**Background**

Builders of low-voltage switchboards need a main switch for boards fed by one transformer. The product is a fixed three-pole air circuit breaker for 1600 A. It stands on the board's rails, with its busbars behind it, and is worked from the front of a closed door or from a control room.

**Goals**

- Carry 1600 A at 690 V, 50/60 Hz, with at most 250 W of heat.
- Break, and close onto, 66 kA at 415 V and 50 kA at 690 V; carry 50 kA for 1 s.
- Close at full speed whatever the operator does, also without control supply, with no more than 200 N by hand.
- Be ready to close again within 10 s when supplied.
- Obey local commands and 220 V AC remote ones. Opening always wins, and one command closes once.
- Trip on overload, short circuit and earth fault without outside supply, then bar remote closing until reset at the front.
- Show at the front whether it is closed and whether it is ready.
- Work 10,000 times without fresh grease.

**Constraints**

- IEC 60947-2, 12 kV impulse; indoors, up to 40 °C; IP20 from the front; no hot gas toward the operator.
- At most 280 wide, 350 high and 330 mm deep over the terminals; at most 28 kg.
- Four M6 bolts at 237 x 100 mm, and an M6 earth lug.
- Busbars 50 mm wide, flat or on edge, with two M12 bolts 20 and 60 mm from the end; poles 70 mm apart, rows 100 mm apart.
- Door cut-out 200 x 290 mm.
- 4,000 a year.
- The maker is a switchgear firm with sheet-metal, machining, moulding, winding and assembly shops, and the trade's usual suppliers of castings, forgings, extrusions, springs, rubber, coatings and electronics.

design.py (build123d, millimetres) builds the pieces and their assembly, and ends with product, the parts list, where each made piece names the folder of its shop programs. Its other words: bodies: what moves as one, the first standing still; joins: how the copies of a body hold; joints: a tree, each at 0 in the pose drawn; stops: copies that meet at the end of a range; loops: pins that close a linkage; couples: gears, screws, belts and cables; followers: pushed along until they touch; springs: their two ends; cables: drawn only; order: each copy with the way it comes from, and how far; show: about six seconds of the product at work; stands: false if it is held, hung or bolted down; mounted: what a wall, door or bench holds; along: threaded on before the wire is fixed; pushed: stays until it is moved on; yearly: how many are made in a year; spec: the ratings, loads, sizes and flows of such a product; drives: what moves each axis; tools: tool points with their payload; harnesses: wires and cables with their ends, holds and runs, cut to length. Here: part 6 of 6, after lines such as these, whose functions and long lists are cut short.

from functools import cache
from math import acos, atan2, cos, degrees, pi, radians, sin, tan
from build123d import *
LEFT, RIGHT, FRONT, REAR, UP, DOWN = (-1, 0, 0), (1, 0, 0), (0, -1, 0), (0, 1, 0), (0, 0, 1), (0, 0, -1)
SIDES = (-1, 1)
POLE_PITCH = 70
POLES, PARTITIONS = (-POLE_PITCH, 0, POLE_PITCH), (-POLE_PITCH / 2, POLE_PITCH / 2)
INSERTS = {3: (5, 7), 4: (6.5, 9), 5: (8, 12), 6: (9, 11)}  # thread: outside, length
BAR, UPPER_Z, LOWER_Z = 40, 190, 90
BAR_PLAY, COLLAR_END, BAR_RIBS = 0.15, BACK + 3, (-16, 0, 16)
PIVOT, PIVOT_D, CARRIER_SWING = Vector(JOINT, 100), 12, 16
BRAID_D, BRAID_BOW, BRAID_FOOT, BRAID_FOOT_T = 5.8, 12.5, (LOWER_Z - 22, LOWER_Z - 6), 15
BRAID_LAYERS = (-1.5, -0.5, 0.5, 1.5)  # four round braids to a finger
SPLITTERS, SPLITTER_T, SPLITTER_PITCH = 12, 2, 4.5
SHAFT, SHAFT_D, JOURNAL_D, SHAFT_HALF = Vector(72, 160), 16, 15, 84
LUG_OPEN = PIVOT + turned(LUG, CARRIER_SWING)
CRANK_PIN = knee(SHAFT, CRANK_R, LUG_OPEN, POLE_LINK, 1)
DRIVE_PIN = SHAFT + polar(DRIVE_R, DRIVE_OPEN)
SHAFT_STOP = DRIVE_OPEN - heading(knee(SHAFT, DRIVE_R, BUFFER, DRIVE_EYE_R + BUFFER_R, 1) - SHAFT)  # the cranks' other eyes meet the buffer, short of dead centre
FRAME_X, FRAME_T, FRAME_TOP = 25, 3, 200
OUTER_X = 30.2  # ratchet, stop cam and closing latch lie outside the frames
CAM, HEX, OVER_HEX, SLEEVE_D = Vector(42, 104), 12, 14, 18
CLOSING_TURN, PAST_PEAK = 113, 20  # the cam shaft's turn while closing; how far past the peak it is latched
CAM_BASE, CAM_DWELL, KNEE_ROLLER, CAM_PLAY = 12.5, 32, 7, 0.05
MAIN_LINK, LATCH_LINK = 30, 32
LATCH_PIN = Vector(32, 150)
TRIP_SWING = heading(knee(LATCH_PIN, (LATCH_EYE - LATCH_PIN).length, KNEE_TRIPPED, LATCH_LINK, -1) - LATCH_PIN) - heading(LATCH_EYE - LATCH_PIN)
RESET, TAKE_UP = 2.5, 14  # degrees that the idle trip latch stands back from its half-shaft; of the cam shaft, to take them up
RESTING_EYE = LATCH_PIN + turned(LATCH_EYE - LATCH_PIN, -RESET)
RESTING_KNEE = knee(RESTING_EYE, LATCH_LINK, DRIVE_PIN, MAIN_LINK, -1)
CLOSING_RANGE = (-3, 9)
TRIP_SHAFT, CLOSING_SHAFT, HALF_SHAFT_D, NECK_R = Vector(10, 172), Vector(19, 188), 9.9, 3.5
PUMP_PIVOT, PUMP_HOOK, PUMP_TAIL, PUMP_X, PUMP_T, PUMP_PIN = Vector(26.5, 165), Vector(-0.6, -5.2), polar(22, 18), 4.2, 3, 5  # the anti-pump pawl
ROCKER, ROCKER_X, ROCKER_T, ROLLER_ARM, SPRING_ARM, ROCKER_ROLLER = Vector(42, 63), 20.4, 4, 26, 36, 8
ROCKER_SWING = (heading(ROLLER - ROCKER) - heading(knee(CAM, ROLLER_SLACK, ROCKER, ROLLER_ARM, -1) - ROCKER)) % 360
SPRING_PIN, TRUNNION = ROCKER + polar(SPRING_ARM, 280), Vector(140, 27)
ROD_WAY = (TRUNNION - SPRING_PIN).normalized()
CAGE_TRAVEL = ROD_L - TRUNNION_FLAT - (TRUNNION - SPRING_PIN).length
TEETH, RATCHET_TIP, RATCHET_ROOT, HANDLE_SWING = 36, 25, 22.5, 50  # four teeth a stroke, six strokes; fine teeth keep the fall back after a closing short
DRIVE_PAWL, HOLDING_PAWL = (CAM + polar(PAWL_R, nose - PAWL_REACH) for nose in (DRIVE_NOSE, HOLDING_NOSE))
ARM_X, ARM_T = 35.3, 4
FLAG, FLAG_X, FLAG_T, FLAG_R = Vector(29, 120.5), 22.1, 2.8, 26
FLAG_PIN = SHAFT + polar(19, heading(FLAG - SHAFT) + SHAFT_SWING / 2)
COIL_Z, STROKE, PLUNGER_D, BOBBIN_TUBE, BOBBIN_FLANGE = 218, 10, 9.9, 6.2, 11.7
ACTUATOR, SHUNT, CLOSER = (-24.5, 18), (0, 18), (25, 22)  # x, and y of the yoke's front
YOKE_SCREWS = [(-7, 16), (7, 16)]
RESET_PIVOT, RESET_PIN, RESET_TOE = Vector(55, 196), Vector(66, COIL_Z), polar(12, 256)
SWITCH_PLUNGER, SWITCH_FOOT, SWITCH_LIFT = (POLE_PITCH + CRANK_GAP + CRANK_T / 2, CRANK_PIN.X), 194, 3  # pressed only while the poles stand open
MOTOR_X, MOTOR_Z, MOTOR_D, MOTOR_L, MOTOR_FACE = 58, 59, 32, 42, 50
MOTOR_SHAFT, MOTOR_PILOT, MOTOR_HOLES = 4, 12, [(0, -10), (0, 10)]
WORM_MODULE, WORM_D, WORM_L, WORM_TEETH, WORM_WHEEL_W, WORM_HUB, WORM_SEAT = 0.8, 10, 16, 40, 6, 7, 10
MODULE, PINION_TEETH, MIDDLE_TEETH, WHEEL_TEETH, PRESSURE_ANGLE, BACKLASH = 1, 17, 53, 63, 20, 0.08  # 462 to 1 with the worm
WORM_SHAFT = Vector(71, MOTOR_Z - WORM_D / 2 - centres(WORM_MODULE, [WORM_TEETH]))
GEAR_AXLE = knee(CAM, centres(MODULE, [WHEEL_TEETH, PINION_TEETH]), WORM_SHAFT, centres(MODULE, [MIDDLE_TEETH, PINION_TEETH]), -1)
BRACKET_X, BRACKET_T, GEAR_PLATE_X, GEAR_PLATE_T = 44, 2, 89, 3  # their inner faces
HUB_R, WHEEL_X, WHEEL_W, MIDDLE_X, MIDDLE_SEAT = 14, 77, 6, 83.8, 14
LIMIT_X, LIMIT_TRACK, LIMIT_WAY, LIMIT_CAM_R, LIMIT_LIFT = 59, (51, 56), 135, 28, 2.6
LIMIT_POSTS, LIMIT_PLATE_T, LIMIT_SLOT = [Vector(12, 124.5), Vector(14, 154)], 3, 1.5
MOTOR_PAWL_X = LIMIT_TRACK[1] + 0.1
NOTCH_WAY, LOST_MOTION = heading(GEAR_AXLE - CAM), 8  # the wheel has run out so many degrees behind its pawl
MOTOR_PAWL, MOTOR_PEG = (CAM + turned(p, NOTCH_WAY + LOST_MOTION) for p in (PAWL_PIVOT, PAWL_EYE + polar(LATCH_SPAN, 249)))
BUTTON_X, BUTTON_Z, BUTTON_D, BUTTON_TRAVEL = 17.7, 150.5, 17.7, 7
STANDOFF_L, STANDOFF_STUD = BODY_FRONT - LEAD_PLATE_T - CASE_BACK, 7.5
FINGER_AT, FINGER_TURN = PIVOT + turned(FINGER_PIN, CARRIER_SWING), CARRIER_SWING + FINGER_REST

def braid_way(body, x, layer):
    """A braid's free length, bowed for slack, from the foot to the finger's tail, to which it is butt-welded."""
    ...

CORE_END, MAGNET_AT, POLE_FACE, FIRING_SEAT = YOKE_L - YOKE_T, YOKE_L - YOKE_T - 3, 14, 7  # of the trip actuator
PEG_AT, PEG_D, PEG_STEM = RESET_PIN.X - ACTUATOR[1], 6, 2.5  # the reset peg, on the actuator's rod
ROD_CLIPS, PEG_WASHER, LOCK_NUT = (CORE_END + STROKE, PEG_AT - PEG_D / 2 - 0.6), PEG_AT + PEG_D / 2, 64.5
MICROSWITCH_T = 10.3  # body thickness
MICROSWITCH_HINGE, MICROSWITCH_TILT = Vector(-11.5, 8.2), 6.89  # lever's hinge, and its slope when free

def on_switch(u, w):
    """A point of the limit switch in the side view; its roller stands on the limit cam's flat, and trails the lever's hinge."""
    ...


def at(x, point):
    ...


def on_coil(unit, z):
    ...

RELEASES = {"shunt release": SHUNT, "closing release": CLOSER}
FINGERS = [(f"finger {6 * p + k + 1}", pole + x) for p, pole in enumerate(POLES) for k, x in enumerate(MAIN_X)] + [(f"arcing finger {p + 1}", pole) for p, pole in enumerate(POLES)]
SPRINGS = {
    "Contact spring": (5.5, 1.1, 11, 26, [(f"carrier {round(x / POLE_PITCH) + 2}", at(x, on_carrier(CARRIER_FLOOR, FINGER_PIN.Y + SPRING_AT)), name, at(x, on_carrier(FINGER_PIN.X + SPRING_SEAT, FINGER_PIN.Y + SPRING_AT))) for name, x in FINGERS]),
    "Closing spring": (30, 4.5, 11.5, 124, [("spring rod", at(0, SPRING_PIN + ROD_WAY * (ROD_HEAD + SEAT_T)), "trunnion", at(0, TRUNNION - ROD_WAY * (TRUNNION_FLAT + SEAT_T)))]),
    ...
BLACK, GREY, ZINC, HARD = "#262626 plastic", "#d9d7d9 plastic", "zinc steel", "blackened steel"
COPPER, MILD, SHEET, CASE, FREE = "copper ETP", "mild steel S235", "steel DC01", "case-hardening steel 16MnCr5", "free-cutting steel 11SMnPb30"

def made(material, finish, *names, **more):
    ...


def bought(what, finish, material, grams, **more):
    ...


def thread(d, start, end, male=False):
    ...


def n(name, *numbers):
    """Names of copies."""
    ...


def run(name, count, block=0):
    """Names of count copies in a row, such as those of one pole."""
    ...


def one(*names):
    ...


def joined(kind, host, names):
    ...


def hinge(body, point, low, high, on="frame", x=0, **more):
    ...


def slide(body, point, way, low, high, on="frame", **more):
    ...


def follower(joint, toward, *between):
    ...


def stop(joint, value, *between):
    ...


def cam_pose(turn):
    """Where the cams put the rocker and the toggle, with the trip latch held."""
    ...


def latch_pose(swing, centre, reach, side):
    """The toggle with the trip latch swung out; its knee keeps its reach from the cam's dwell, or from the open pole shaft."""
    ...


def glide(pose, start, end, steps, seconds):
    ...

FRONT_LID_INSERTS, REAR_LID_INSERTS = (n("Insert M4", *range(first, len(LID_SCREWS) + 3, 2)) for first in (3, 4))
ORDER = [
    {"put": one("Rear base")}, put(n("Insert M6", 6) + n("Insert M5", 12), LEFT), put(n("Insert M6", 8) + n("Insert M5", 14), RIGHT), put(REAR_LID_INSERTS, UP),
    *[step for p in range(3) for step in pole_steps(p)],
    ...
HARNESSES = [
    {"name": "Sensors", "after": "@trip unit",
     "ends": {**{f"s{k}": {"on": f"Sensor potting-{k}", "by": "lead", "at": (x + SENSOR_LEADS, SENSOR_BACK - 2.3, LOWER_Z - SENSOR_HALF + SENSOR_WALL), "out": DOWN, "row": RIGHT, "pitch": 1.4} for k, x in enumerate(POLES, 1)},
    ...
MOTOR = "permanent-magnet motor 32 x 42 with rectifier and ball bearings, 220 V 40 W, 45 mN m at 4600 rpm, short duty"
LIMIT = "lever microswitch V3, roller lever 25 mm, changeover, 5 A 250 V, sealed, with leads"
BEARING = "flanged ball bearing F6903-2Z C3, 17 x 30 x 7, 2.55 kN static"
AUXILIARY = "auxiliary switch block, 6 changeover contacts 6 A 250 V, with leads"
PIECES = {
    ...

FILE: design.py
    **made("silver contact AgSnO2", "silver", "Fixed contact"),
    **made("tungsten-copper contact", "steel", "Fixed arcing tip", "Arcing tip"),
    **made("PA6-GF30 V0", BLACK, "Flag cam", "Gear guard", "Closing paddle", "Anti-pump pawl"),
    **made("SMC", "#9c3a2c plastic", "Chute cheek", "Diffuser", "Screen", "Phase barrier"),
    **made("G10 laminate", "#a9b46a plastic", "Lead plate"),
    **made("aramid paper", "#e8dfc0 plastic", "Spring shield"),
    **made("PBT-GF30 V0", BLACK, "Sensor case", "Coil former", "Supply bobbin", "Release bobbin", "Actuator bobbin"),
    **made("copper winding", "copper", "Measuring winding", "Supply winding", "Release winding", "Actuator winding"),
    **made("electrical steel M400-50A", "steel", "Sensor core", "Sensor yoke"),
    **made("cast polyurethane", "#3a2f28 plastic", "Sensor potting"),
    **made(CASE, HARD, "Drive cam", "Charging cam", "Stop cam", "Ratchet", "Drive pawl", "Holding pawl", "Trip latch", "Closing latch", "Trip shaft", "Closing shaft", "Knee roller", "Rocker roller",
           "Knee pin", "Motor pawl"),
    **made(CASE, HARD, "Rocker stud", "Holding stud", "Drive stud", set=True),
    **made("alloy steel 42CrMo4", HARD, "Crank pin", "Link pin", "Eye pin", "Latch pin", "Rocker pin", "Spring pin", "Stud", "Pawl stud", "Worm", "Pinion shaft", "Gear axle"),
    **made("steel C45", HARD, "Motor wheel", "Middle wheel", "Bearing sleeve"),
    **made("bronze CuAl10", "bronze", "Middle pinion"),
    **made("steel C45", ZINC, "Cam shaft", "Spring rod", "Trunnion", "Stop rod"),
    **made(FREE, ZINC, "Buffer rod", "Anchor rod", "Middle spacer", "Cam spacer", "End spacer", "Limit spacer", "Latch spacer", "Spring seat", "Flag stud", "Release plunger", "Actuator core", "Actuator plunger", "Reset peg"),
    **made("cold-heading steel C10C", ZINC, "Release core", "Handle stop", set=True),
    **made("brass C360", "brass", "Release rod"),
    **made("phosphor bronze", "bronze", "Actuator rod", threads=[thread(3, (0, 0, LOCK_NUT + 4.7), (0, 0, LOCK_NUT - 1.5), True)]),
    **made("bronze CuSn12", "bronze", "Journal sleeve", "Spring bush", "Worm wheel"),
    **made("rubber PU", "#c9a23a plastic", "Buffer"),
    **made("rubber FKM", BLACK, "Stop pad"),
    **made("spring steel", "steel", *SPRINGS),
    **made("PC V0", "#2e2e2e plastic", "Position flag", "Charge flag", "Terminal cover", "Trip unit case"),
    **made("PC V0", "#5b5d61 plastic", "Facia"),
    **made("PC V0", GREY, "Front cover"),
    **made("PC V0", "#a82a30 plastic", "Open button", folder="button"),
    **made("PC V0", "#4c7f7c plastic", "Close button", folder="button"),
    **made("PC", "#e4e6dc plastic", "Light guide"),
    **made("PA6-GF30", "#5d646e plastic", "Handle grip"),
    **made("silicone", "#7c7a7c plastic", "Keypad", "Reset key"),
    **made("polyester film", "#e4e3e1 plastic", "Label"),
    **made("FR4", "green", "Trip board"),
    **{name: {"bought": what} for name, what in {
        "Tie screw": "ISO4762 M5x80", "Side screw": "ISO7380 M6x12", "Upper screw": "ISO4762 M5x16", "Lower screw": "ISO10642 M5x12", "Adapter screw": "ISO4762 M6x25", "Runner screw": "ISO10642 M4x12",
        "Upper side screw": "ISO7380 M5x12", "Earth screw": "ISO7380 M4x5", "Strap screw": "ISO4017 M4x5", "Gear screw": "ISO10642 M4x8", "Bracket screw": "ISO7380 M4x8", "Motor screw": "ISO7045 M3x6",
        "Cage screw": "ISO7380 M5x12", "Setting screw": "ISO7045 M3x8", "Post screw": "ISO10642 M3x8", "Limit screw": "ISO7045 M3x16", "Lock nut": "ISO10511 M3", "Yoke nut": "CLINCH M3", "Rail nut": "CLINCH M3", "Bond nut": "CLINCH M4",
        "Bond screw": "ISO7380 M4x5", "Lid screw": "ISO7380 M4x16", "Sensor cover screw": "TAPPING 2.9x9.5", "Cap screw": "ISO4762 M5x20", "Frame screw": "ISO4762 M6x12", "Spacer screw": "ISO7380 M5x10", "Paddle screw": "ISO7045 M3x8",
        "Grip screw": "ISO7380 M4x6", "Yoke screw": "ISO7045 M3x6", "Terminal screw": "ISO7045 M3x6", "Fixing screw": "TAPPING 4.2x13", "Board screw": "TAPPING 2.9x9.5", "Trip unit screw": "ISO7045 M4x10",
        "Cover screw": "ISO4762 M3x30", "Flag pin": "ISO2338 4x6", "Link tie": "ISO2338 4x10", "Latch washer": "ISO7089 M8"}.items()},
    **{name: {"bought": f"DIN6799 {size}"} for name, size in {"Plunger clip": 2.3, "Pin clip": 4, "Crank clip": 6, "Latch clip": 6, "Axle clip": 6, "Shaft clip": 8, "Cam shaft clip": 9}.items()},
    **{f"Insert M{d}": bought(f"knurled blind brass insert M{d} for moulding in, DIN 16903", "brass", "brass", round(outside ** 2 * length / 240, 1), threads=[thread(d, (0, 0, 0), (0, 0, 1 - length))]) for d, (outside, length) in INSERTS.items()},
    "Finger pin": bought("hardened pin with a knurled end 8 x 55, 50 HRC", ZINC, "steel", 21),
    "Lug pin": bought("hardened pin with a knurled end 8 x 20, 50 HRC", ZINC, "steel", 8),
    "Cross pin": bought("slotted spring pin ISO 8752 3 x 16, heavy duty, 6.32 kN", HARD, "spring steel", 0.5, flexible=True),
    "Spring peg": bought("grooved pin with neck DIN 1469 3 x 8", ZINC, "steel", 0.4),
    **{name: bought(f"grooved pin with neck DIN 1469 3 x {length}", ZINC, "steel", grams) for name, length, grams in (("Long spring peg", 16, 0.9), ("Latch peg", 18, 1), ("Lever peg", 25, 1.4))},
    **{name: bought(f"steel hexagon standoff M{d} x {length}, tapped both ends", ZINC, "steel", grams, threads=[thread(d, (0, 0, 0), (0, 0, 12)), thread(d, (0, 0, length), (0, 0, length - 12))])
       for name, d, length, grams in (("Frame spacer", 5, 2 * FRAME_X, 18), ("Gear pillar", 4, GEAR_PLATE_X - BRACKET_X, 13), ("Limit post", 3, GEAR_PLATE_X - LIMIT_X - LIMIT_PLATE_T, 3.5))},
    "Standoff": bought(f"steel hexagon standoff M4 x {STANDOFF_L}, male and female", ZINC, "steel", 18, threads=[thread(4, (0, 0, 0), (0, 0, -STANDOFF_STUD), True), thread(4, (0, 0, STANDOFF_L), (0, 0, STANDOFF_L - 12))]),
    "Conical washer": bought("heavy conical spring washer for M6, 6.4 x 12 x 1.5, flat at 9 kN", ZINC, "spring steel", 1),
    "Rocker shim": bought("shim washer DIN 988 10 x 16 x 0.5", "steel", "steel", 0.5),
    "Cage washer": bought("large washer ISO 7093 5.3 x 15 x 1.2", ZINC, "steel", 1.5),
    **{f"{name} wrap": bought("adhesive polyester coil tape 0.06, five layers, class B", "#e0c030 plastic", "polyester film", 0.6) for name in ("Release", "Actuator")},
    "Peg washer": bought("small washer ISO 7092 3.2 x 6 x 0.5", ZINC, "steel", 0.1),
    "Serrated washer": bought("serrated lock washer DIN 6798 A 4.3", ZINC, "spring steel", 0.1),
    **{name: bought("push-on retaining clip for a 5 mm stem", HARD, "spring steel", 0.2, flexible=True) for name in ("Button retainer", "Pawl retainer")},
    "Braid": bought("flexible connector of 28 round copper braids of 20 mm2, 65 long, ends compacted", "copper", "copper", 75),
    "Filter": bought("stainless wire cloth pad 55 x 68 x 6", "stainless steel", "stainless steel", 45),
    "Actuator magnet": bought("ring magnet NdFeB N35 18 x 8 x 3", "nickel", "ndfeb", 4.6),
    "Motor case": bought(MOTOR, "black paint", "steel", 130, threads=[thread(3, (*p, 0), (*p, -5)) for p in MOTOR_HOLES]),
    "Motor output": bought(MOTOR, "steel", "steel", 7),
    "Bearing outer ring": bought(BEARING, "steel", "steel", 6),
    "Bearing inner ring": bought(BEARING, "steel", "steel", 2.5),
    "Needle bearing": bought("drawn cup needle bearing HK0606, 6 x 10 x 6", "steel", "steel", 1.5),
    **{f"{name} driver": bought(f"potted solenoid driver with rectifier and leads, 220 V 4 A, {duty}", BLACK, "pbt", 12, threads=[thread(3, (x, 0, 0), (x, 0, 6)) for x, _ in YOKE_SCREWS])
       for name, duty in (("Shunt", "pulls for 60 ms and holds at 0.1 A"), ("Closing", "one pulse of 60 ms for each command"))},
    "Pinion bush": bought("flanged plain bush 6 x 8 x 4, flange 12, plastic", "#55585c plastic", "pa6", 0.2),
    "Wheel bush": bought("flanged plain bush 10 x 12 x 4, flange 18, plastic", "#55585c plastic", "pa6", 0.4),
    "Limit switch": bought(LIMIT, "black plastic", "pbt", 6.1),
    "Limit lever": bought(LIMIT, "stainless steel", "stainless steel", 1),
    "Lockout relay": bought("latching relay with two coils 18 V 0.4 W, one contact 250 V 8 A, 4 kV between them, with flange and leads", BLACK, "pbt", 24),
    "Auxiliary switch": bought(AUXILIARY, "#3a3a3a plastic", "pbt", 110),
    "Auxiliary plunger": bought(AUXILIARY, "white plastic", "acetal", 2),
    "Terminal block": bought("feed-through screw terminal block, 10 poles at 5.08, 2.5 mm2, 300 V 15 A", "#8a8d90 plastic", "pa6", 42),
    "Display": bought("graphic LCD module 64 x 128 with backlight, 3.3 V 0.1 W, 38 x 62, pin header", "#b4cbe4 plastic", "glass", 18),
}

STROKE_END = CLOSING_TURN + HANDLE_SWING - 5  # of the cam shaft, after one stroke of the handle

product = {
    "name": "Fixed three-pole air circuit breaker, 1600 A",
    "yearly": 4000,
    "pieces": PIECES,
    "bodies": {
        "frame": one("Rear base"),
        **{f"carrier {k}": [f"{name}-{k}" for name in ("Carrier", "Finger pin", "Lug pin", "Spring shield")] for k in (1, 2, 3)},
        **{f"pole link {k}": n("Pole link", k) for k in (1, 2, 3)},
        **{f"finger {k}": n("Main finger", k) + n("Main tip", k) for k in range(1, 19)},
        **{f"arcing finger {k}": n("Arcing finger", k) + n("Arcing tip", k) for k in (1, 2, 3)},
        "pole shaft": one("Pole shaft", "Interlock lever", "Flag lever", "Flag pin") + run("Pole crank", 6) + [c for name in ("Crank pin", "Crank clip", "Link pin", "Pin clip") for c in run(name, 3)] + run("Spring bush", 2),
        "cam shaft": one("Cam shaft", "Middle spacer", "End spacer", "Flag cam", "Stop cam", "Ratchet", "Limit cam", "Limit spacer", "Journal sleeve", "Pawl stud") + n("Spring peg", 5)
        + [c for name in ("Bearing sleeve", "Bearing inner ring", "Drive cam", "Charging cam", "Cam spacer", "Cam shaft clip") for c in run(name, 2)],
        "handle": one("Handle arm", "Handle grip", "Spring peg", "Drive stud") + run("Grip screw", 2),
        "drive pawl": one("Drive pawl"),
        "holding pawl": one("Holding pawl"),
        "motor pawl": one("Motor pawl"),
        "rocker": run("Rocker plate", 2) + n("Needle bearing", 1, 2) + run("Rocker roller", 2) + run("Rocker stud", 2) + n("Pin clip", 6, 7) + one("Spring pin"),
        "spring rod": one("Spring rod", "Spring seat", "Cage washer", "Cage screw"),
        "trunnion": one("Trunnion") + n("Spring seat", 2),
        "main link": one("Main link"),
        "latch links": run("Latch link", 2) + run("Knee roller", 2) + n("Needle bearing", 3, 4) + one("Link tie", "Knee pin", "Eye pin") + n("Pin clip", 4, 5),
        "trip latch": one("Trip latch", "Latch peg"),
        "closing latch": one("Closing latch"),
        "trip shaft": one("Trip shaft", "Trip paddle", "Ready cam") + n("Latch clip", 3) + n("Paddle screw", 1, 2),
        "closing shaft": one("Closing shaft", "Closing lever", "Shaft clip") + n("Paddle screw", 3, 4),
        "closing paddle": one("Closing paddle", "Pawl retainer"),
        "anti-pump pawl": one("Anti-pump pawl"),
        "reset lever": one("Reset lever"),
        "position flag": one("Position flag"),
        "charge flag": one("Charge flag"),
        "open button": one("Open button", "Button retainer"),
        "close button": one("Close button") + n("Button retainer", 2),
        **{body: n("Release plunger", k) + n("Release rod", k) + n("Plunger clip", k) for k, body in enumerate(RELEASES, 1)},
        "trip actuator": one("Actuator plunger", "Actuator rod", "Lock nut") + n("Plunger clip", 3, 4),
        "reset peg": one("Reset peg", "Peg washer"),
        "auxiliary plunger": one("Auxiliary plunger"),
        "motor wheel": one("Motor wheel") + n("Wheel bush", 2),
        "middle gear": one("Middle pinion", "Middle wheel"),
        "worm shaft": one("Pinion shaft", "Worm wheel", "Cross pin"),
        "rotor": one("Motor output", "Worm"),
        "limit lever": one("Limit lever"),
    },
    # Screws without a lock washer go in with thread locker, which is not listed
    # The contact tips are silver-brazed by induction, on chilled copper: bars, threads and fingers keep their hardness
    "joins": [
        *joined("overmould", "Rear base-1", n("Insert M6", 6, 8) + n("Insert M5", 12, 14) + REAR_LID_INSERTS),
        *joined("overmould", "Front frame-1", n("Insert M6", 1, 2, 3, 4, 5, 7) + run("Insert M5", 11) + n("Insert M5", 13) + run("Insert M4", 2) + run("Insert M3", 4) + FRONT_LID_INSERTS),
        *[[f"Main tip-{k}", f"Main finger-{k}", "solder"] for k in range(1, 19)],
        *[join for p, k in enumerate((1, 2, 3)) for join in (
            *joined("solder", f"Upper conductor-{k}", n("Fixed contact", k) + n("Fixed arcing tip", k)),
            [f"Arcing tip-{k}", f"Arcing finger-{k}", "solder"],
            [f"Braid-{k}", f"Lower conductor-{k}", "weld"],  # resistance weld; its other ends are welded to the fingers, which are other bodies
            [f"Spring shield-{k}", f"Carrier-{k}", "glue"],
            *joined("press", f"Carrier-{k}", n("Finger pin", k) + n("Lug pin", k)),
            *[tab for cheek in run("Chute cheek", 2, p) for tab in joined("stake", cheek, run("Splitter plate", SPLITTERS - 1, p) + n("Front runner", k))],
            [f"Measuring winding-{k}", f"Coil former-{k}", "glue"],
            [f"Supply winding-{k}", f"Supply bobbin-{k}", "glue"],
            [f"Sensor yoke-{k}", f"Sensor core-{k}", "glue"],
            *joined("glue", f"Sensor potting-{k}", [f"{name}-{k}" for name in ("Sensor case", "Measuring winding", "Sensor core", "Supply winding")]))],
        *joined("glue", "Front frame-1", run("Stop pad", 6)),
        *joined("weld", "Pole shaft-1", run("Pole crank", 6) + one("Interlock lever", "Flag lever")),  # fillet welds, in a jig
        ["Flag pin-1", "Flag lever-1", "press"],
        ["Buffer rod-1", "Buffer-1", "press"],
        *[["Link tie-1", link, "press"] for link in run("Latch link", 2)],
        *[join for k in (1, 2) for join in ([f"Rocker stud-{k}", f"Rocker plate-{k}", "stake"], ["Spring pin-1", f"Rocker plate-{k}", "press"])],
        ["Spring peg-1", "Handle arm-1", "press"],
        ["Drive stud-1", "Handle arm-1", "stake"],
        *joined("press", "Right frame-1", n("Spring peg", 2, 6) + one("Long spring peg", "Lever peg") + n("Flag stud", 2) + n("Bearing outer ring", 2)),
        *joined("stake", "Right frame-1", one("Handle stop", "Holding stud")),
        *joined("press", "Left frame-1", n("Spring peg", 3, 4) + one("Stud", "Flag stud", "Bearing outer ring")),
        ["Latch peg-1", "Trip latch-1", "press"],
        *[[f"Bearing inner ring-{k}", f"Bearing sleeve-{k}", "press"] for k in (1, 2)],
        *[[f"Needle bearing-{k}", roller, "press"] for k, roller in enumerate(run("Rocker roller", 2) + run("Knee roller", 2), 1)],
        *joined("press", "Limit cam-1", one("Pawl stud") + n("Spring peg", 5)),
        ["Pawl retainer-1", "Closing paddle-1", "clamp"],
        ["Worm-1", "Motor output-1", "glue"],  # retaining compound: the motor's bearings would not bear a press
        *joined("press", "Gear plate-1", ["Wheel bush-1", "Pinion bush-2"]),
        ["Wheel bush-2", "Motor wheel-1", "press"],
        *[[*one(a, b), "press"] for a, b in (("Pinion bush", "Motor bracket"), ("Middle pinion", "Middle wheel"), ("Cross pin", "Pinion shaft"), ("Cross pin", "Worm wheel"))],
        *[join for k in (1, 2) for join in ([f"Release core-{k}", f"Yoke-{k}", "stake"], [f"Release rod-{k}", f"Release plunger-{k}", "press"], [f"Release winding-{k}", f"Release bobbin-{k}", "glue"])],
        *[join for k in (1, 2, 3) for join in joined("press", f"Yoke-{k}", run("Yoke nut", 2, k - 1))],
        *joined("press", "Terminal rail-1", run("Rail nut", 8) + n("Bond nut", 2)),
        ["Bond nut-1", "Shelf-1", "press"],
        ["Actuator rod-1", "Actuator plunger-1", "press"],
        ["Actuator winding-1", "Actuator bobbin-1", "glue"],
        *joined("glue", "Actuator magnet-1", ["Actuator core-1", "Yoke-3"]),
        *joined("glue", "Facia-1", one("Light guide", "Display")),
        ["Display-1", "Trip board-1", "solder"],
        ["Label-1", "Front cover-1", "glue"],
        ["Button retainer-1", "Open button-1", "clamp"],
        ["Button retainer-2", "Close button-1", "clamp"],
    ],
    "joints": [
        hinge("cam shaft", CAM, None, None, holds_by=one("Holding pawl", "Ratchet"), after={"trip latch": RESET, "close button": BUTTON_TRAVEL}),  # one way only; once charged, the closing latch holds it
        hinge("handle", CAM, 0, HANDLE_SWING, x=ARM_X),
        hinge("drive pawl", DRIVE_PAWL, -6, 10, "handle", OUTER_X),
        hinge("holding pawl", HOLDING_PAWL, -8, 9, x=OUTER_X),
        hinge("motor pawl", MOTOR_PAWL, -1, 16, "cam shaft", MOTOR_PAWL_X),
        hinge("rocker", ROCKER, -ROCKER_SWING, 1),
        hinge("trunnion", TRUNNION, -6, 6),
        slide("spring rod", at(0, TRUNNION), at(0, ROD_WAY), -CAGE_TRAVEL, 1, "trunnion"),
        hinge("pole shaft", SHAFT, -SHAFT_STOP, 0),
        hinge("main link", DRIVE_PIN, None, None, "pole shaft"),
        hinge("trip latch", LATCH_PIN, 0, RESET + TRIP_SWING, after={"open button": BUTTON_TRAVEL}),
        hinge("latch links", RESTING_EYE, -25, 45, "trip latch"),
        hinge("closing latch", LATCH_PIN, *CLOSING_RANGE, x=-OUTER_X),
        hinge("trip shaft", TRIP_SHAFT, 0, 20),
        hinge("closing shaft", CLOSING_SHAFT, 0, 13.5),
        hinge("closing paddle", CLOSING_SHAFT, 0, 15, x=BUTTON_X),
        hinge("anti-pump pawl", PUMP_PIVOT, 0, 26, "closing paddle", PUMP_X),
        *[hinge(f"carrier {k}", PIVOT, -CARRIER_SWING - 0.2, 0.2, x=x) for k, x in enumerate(POLES, 1)],
        *[hinge(f"pole link {k}", CRANK_PIN, None, None, "pole shaft", x) for k, x in enumerate(POLES, 1)],
        *[hinge(body, FINGER_AT, 0, 8, f"carrier {round(x / POLE_PITCH) + 2}", x) for body, x in FINGERS],
        hinge("position flag", FLAG, -1, 25, x=-FLAG_X),
        hinge("charge flag", FLAG, 0, 25, x=FLAG_X),
        hinge("reset lever", RESET_PIVOT, -10, 28, x=-OUTER_X),
        *[slide(body, (s * BUTTON_X, 0, BUTTON_Z), REAR, 0, BUTTON_TRAVEL) for s, body in zip(SIDES, ("open button", "close button"))],
        *[slide(body, on_coil(unit, POLE_FACE), FRONT, 0, STROKE) for body, unit in RELEASES.items()],
        slide("trip actuator", on_coil(ACTUATOR, POLE_FACE), FRONT, 0, STROKE, after=cam_pose(CLOSING_TURN)),  # its magnet holds it at 0, and the interlock lever's finger brings it back
        slide("reset peg", on_coil(ACTUATOR, PEG_AT), REAR, 0, 4.2, "trip actuator"),
        slide("auxiliary plunger", (*SWITCH_PLUNGER, SWITCH_FOOT), UP, -SWITCH_LIFT, 1),
        hinge("motor wheel", CAM, None, None, x=WHEEL_X),
        hinge("middle gear", GEAR_AXLE, None, None, x=MIDDLE_X),
        hinge("worm shaft", WORM_SHAFT, None, None, x=MOTOR_X),
        hinge("rotor", Vector(MOTOR_FACE, MOTOR_Z), None, None, x=MOTOR_X, axis=REAR),
        hinge("limit lever", on_switch(MICROSWITCH_HINGE.X, MICROSWITCH_HINGE.Y), 0, 6.8, x=LIMIT_X - MICROSWITCH_T / 2, axis=LEFT),
    ],
    "loops": [
        {"between": ["spring rod", "rocker"], "at": at(0, SPRING_PIN), "axis": RIGHT},
        {"between": ["main link", "latch links"], "at": at(0, RESTING_KNEE), "axis": RIGHT},
        *[{"between": [f"pole link {k}", f"carrier {k}"], "at": at(x, LUG_OPEN), "axis": RIGHT} for k, x in enumerate(POLES, 1)],
        {"between": ["position flag", "pole shaft"], "type": "slot", "at": at(-FLAG_X - 1, FLAG_PIN), "axis": RIGHT, "along": at(0, (FLAG_PIN - FLAG).normalized())},
        {"between": ["reset lever", "reset peg"], "type": "slot", "at": at(-OUTER_X, RESET_PIN), "axis": RIGHT, "along": at(0, (RESET_PIN - RESET_PIVOT).normalized())},
    ],
    "couples": [
        {"follows": "middle gear", "drive": "motor wheel", "ratio": -WHEEL_TEETH / PINION_TEETH, "between": one("Middle pinion", "Motor wheel")},
        {"follows": "worm shaft", "drive": "middle gear", "ratio": -MIDDLE_TEETH / PINION_TEETH, "between": one("Pinion shaft", "Middle wheel")},
        {"follows": "rotor", "drive": "worm shaft", "ratio": WORM_TEETH, "between": one("Worm", "Worm wheel")},
    ],
    "followers": [
        follower("rocker", -1, "Rocker roller-1", "Charging cam-1"),
        {"joint": "latch links", "between": ["Knee roller-1", "Drive cam-1"], "pushed": True},
        follower("drive pawl", 1, "Drive pawl-1", "Ratchet-1"),
        follower("holding pawl", 1, "Holding pawl-1", "Ratchet-1"),
        follower("closing latch", -1, "Closing latch-1", "Stop cam-1"),
        follower("charge flag", 1, "Charge flag-1", "Flag cam-1"),
        follower("trip shaft", -1, "Trip paddle-1", "Open button-1", "Release rod-1", "Actuator rod-1"),
        follower("closing paddle", -1, "Closing paddle-1", "Close button-1", "Release rod-2"),
        follower("anti-pump pawl", -1, "Anti-pump pawl-1", "Pole crank-4", "Ready cam-1"),
        follower("closing shaft", -1, "Closing lever-1", "Anti-pump pawl-1"),
        follower("motor pawl", -1, "Motor pawl-1", "Motor wheel-1"),
        follower("auxiliary plunger", -1, "Auxiliary plunger-1", "Pole crank-6"),
        follower("limit lever", -1, "Limit lever-1", "Limit cam-1"),
        *[follower(f"finger {k}", -1, f"Main tip-{k}", f"Fixed contact-{(k + 5) // 6}") for k in range(1, 19)],
        *[follower(f"arcing finger {k}", -1, f"Arcing tip-{k}", f"Fixed arcing tip-{k}") for k in (1, 2, 3)],
    ],

    "stops": [
        stop("pole shaft", 0, "Pole crank-3", "Buffer-1"),
        stop("pole shaft", -SHAFT_STOP, "Pole crank-3", "Buffer-1"),
        stop("trip latch", 0, "Trip latch-1", "Stop rod-1"),
        stop("closing latch", CLOSING_RANGE[0], "Closing latch-1", "Stop rod-1"),
        stop("handle", 0, "Handle arm-1", "Handle stop-1"),
        stop("handle", HANDLE_SWING, "Handle arm-1", "Handle stop-1"),
        *[s for k, name in ((1, "Open"), (2, "Close")) for s in (stop(f"{name.lower()} button", 0, f"Button retainer-{k}", "Front cover-1"), stop(f"{name.lower()} button", BUTTON_TRAVEL, f"{name} button-1", "Front cover-1"))],
        *[s for k, body in enumerate(RELEASES, 1) for s in (stop(body, 0, f"Plunger clip-{k}", f"Release core-{k}"), stop(body, STROKE, f"Release plunger-{k}", f"Release core-{k}"))],
        stop("trip actuator", 0, "Actuator plunger-1", "Actuator core-1"),
        stop("trip actuator", STROKE, "Plunger clip-3", "Actuator core-1"),
        stop("reset peg", 0, "Reset peg-1", "Plunger clip-4"),
    ],
    "springs": [{"copy": f"{name}-{k}", "from": [a, p], "to": [b, q]} for name, spring in SPRINGS.items() for k, (a, p, b, q) in enumerate(spring[4], 1)],
    # The closing spring, 1145 to 670 N, gives 19.7 J a stroke against 6 J of contact and opening springs. With friction 0.15 in the plain pins
    #   its torque is 1.2 times what they ask, or more, at every angle, and closing on 66 kA leaves 5 J. Each main finger presses with 60 N.
    #   The cam shaft reaches the closing latch with 0.3 J: under 2 kN on its left bearing.
    # At the peak of 145 kA a pole link takes 5.9 kN (93 MPa in its eyes), each knee roller and cam shaft bearing 1.4 kN, the latch pin 1.5 kN (380 MPa).
    # Main circuit, 690 V 1600 A a pole: adapter, upper conductor, contacts, fingers, braids, lower conductor, adapter. The left foot is earthed;
    #   two straps bond the mechanism and the right side plate to it, and a wire the charging gear, the shelf and the terminal rail (Earth).
    # Trip unit: fed by the sensors' supply windings, 28 V and 1.8 W at the rated current (Sensors), and from outside with 24 V 0.3 A beside
    #   RS-485 and the latched trip alarm (Trip supply, block 1). It reads the measuring windings (Sensors) and fires the trip actuator from its store
    #   (Actuator): the magnet's hold of 55 N gives way at 0.2 A, and the firing spring strikes with 35 N, 22 at the release point. The trip latch asks
    #   4 N without current and 14 N at 145 kA. Closed on a fault without 24 V, the store is full and the making-current release fires within 8 ms,
    #   on one phase within 22. Each trip sets the lockout relay (Lockout), whose contact lies in the closing release's supply.
    # Control voltage 220 V, switched and fused in the panel. Each release has a driver that pulls with 3.7 A for 60 ms, so that a command may stand
    #   for good; at 70 % of the voltage it pulls with 19 N (Shunt and Closing, block 1). The motor takes 0.3 A through its limit switch, whose other
    #   contact tells that the spring is charged (Motor, block 3). Six changeover contacts tell that the poles stand open (Signals, blocks 2 and 3).
    "harnesses": HARNESSES,
    # The braids' free lengths; they are one piece with their foot
    "cables": [{"d": BRAID_D, "finish": "copper", "through": braid_way(body, x, layer)} for body, x in FINGERS for layer in BRAID_LAYERS],
    # 45 mN m x 462 x 0.45; the spring asks 8 N m at most, with friction. The motor pawl takes the cam shaft along, and lets it run ahead under spring or handle;
    "drives": [{"joint": "motor wheel", "by": one("Motor case", "Motor output"), "rated": 9.3, "peak": 20, "speed": 60, "brake": False}],
    "order": ORDER,
    "show": [
        {"move": {"close button": BUTTON_TRAVEL, **cam_pose(0)}, "seconds": 0.4},
        *glide(cam_pose, 0, CLOSING_TURN, 24, 1.2),
        {"move": {"close button": 0, "handle": 5, **cam_pose(CLOSING_TURN)}, "seconds": 0.3},
        *glide(lambda turn: {"handle": 5 + turn, **cam_pose(CLOSING_TURN + turn)}, 0, HANDLE_SWING - 5, 9, 0.7),
        {"move": {"handle": 0, "motor wheel": STROKE_END + LOST_MOTION, **cam_pose(STROKE_END)}, "seconds": 0.6},
        *glide(lambda turn: {"motor wheel": turn + LOST_MOTION, **cam_pose(turn)}, STROKE_END, 360 - PAST_PEAK, 16, 1.2),
        *glide(lambda turn: {"motor wheel": turn + LOST_MOTION * (360 - turn) / PAST_PEAK, **cam_pose(turn)}, 360 - PAST_PEAK, 360, 4, 0.2),
        {"move": {"open button": BUTTON_TRAVEL, **cam_pose(360)}, "seconds": 0.4},
        *glide(lambda swing: latch_pose(swing, CAM, CAM_DWELL + KNEE_ROLLER, 1), 0, TRIP_SWING, 8, 0.6),
        *glide(lambda swing: latch_pose(swing, DRIVE_PIN, MAIN_LINK, -1), TRIP_SWING, -RESET, 8, 0.6),
        {"move": {"open button": 0, "trip latch": 0, "latch links": 0}, "seconds": 0.3},
    ],
    "stands": False,
    "mounted": one("Left side plate", "Right side plate"),
    # 50 kA at 690 V, 66 kA at 415 V. The peak of 145 kA pulls the bars sideways with 52 N a mm, shared with the busbars' first support 200 behind the body.
    "spec": {"size": [254, 298, 313.2], "grams": 22000, "volts": 690, "amps": 1600, "hz": 50, "ka": 50, "bil_kv": 12, "watts_lost": 220, "cooling": "AN", "ip": "IP20",
             "mates": [[f"Terminal adapter-{k}", "bar end 50"] for k in range(1, 7)],
             "loads": [{"joint": "handle", "newtons": 200},
                       *[{"on": f"Terminal adapter-{k}", "newtons": 5200, "way": RIGHT, "at": (0, COLLAR_END + 33, z)} for k, z in ((2, UPPER_Z), (5, LOWER_Z))]],
             "swap": {"pull": FRONT, "grip": "Left side plate-1", "release": "four foot bolts and the busbar bolts", "live": False, "tools": True}},
}
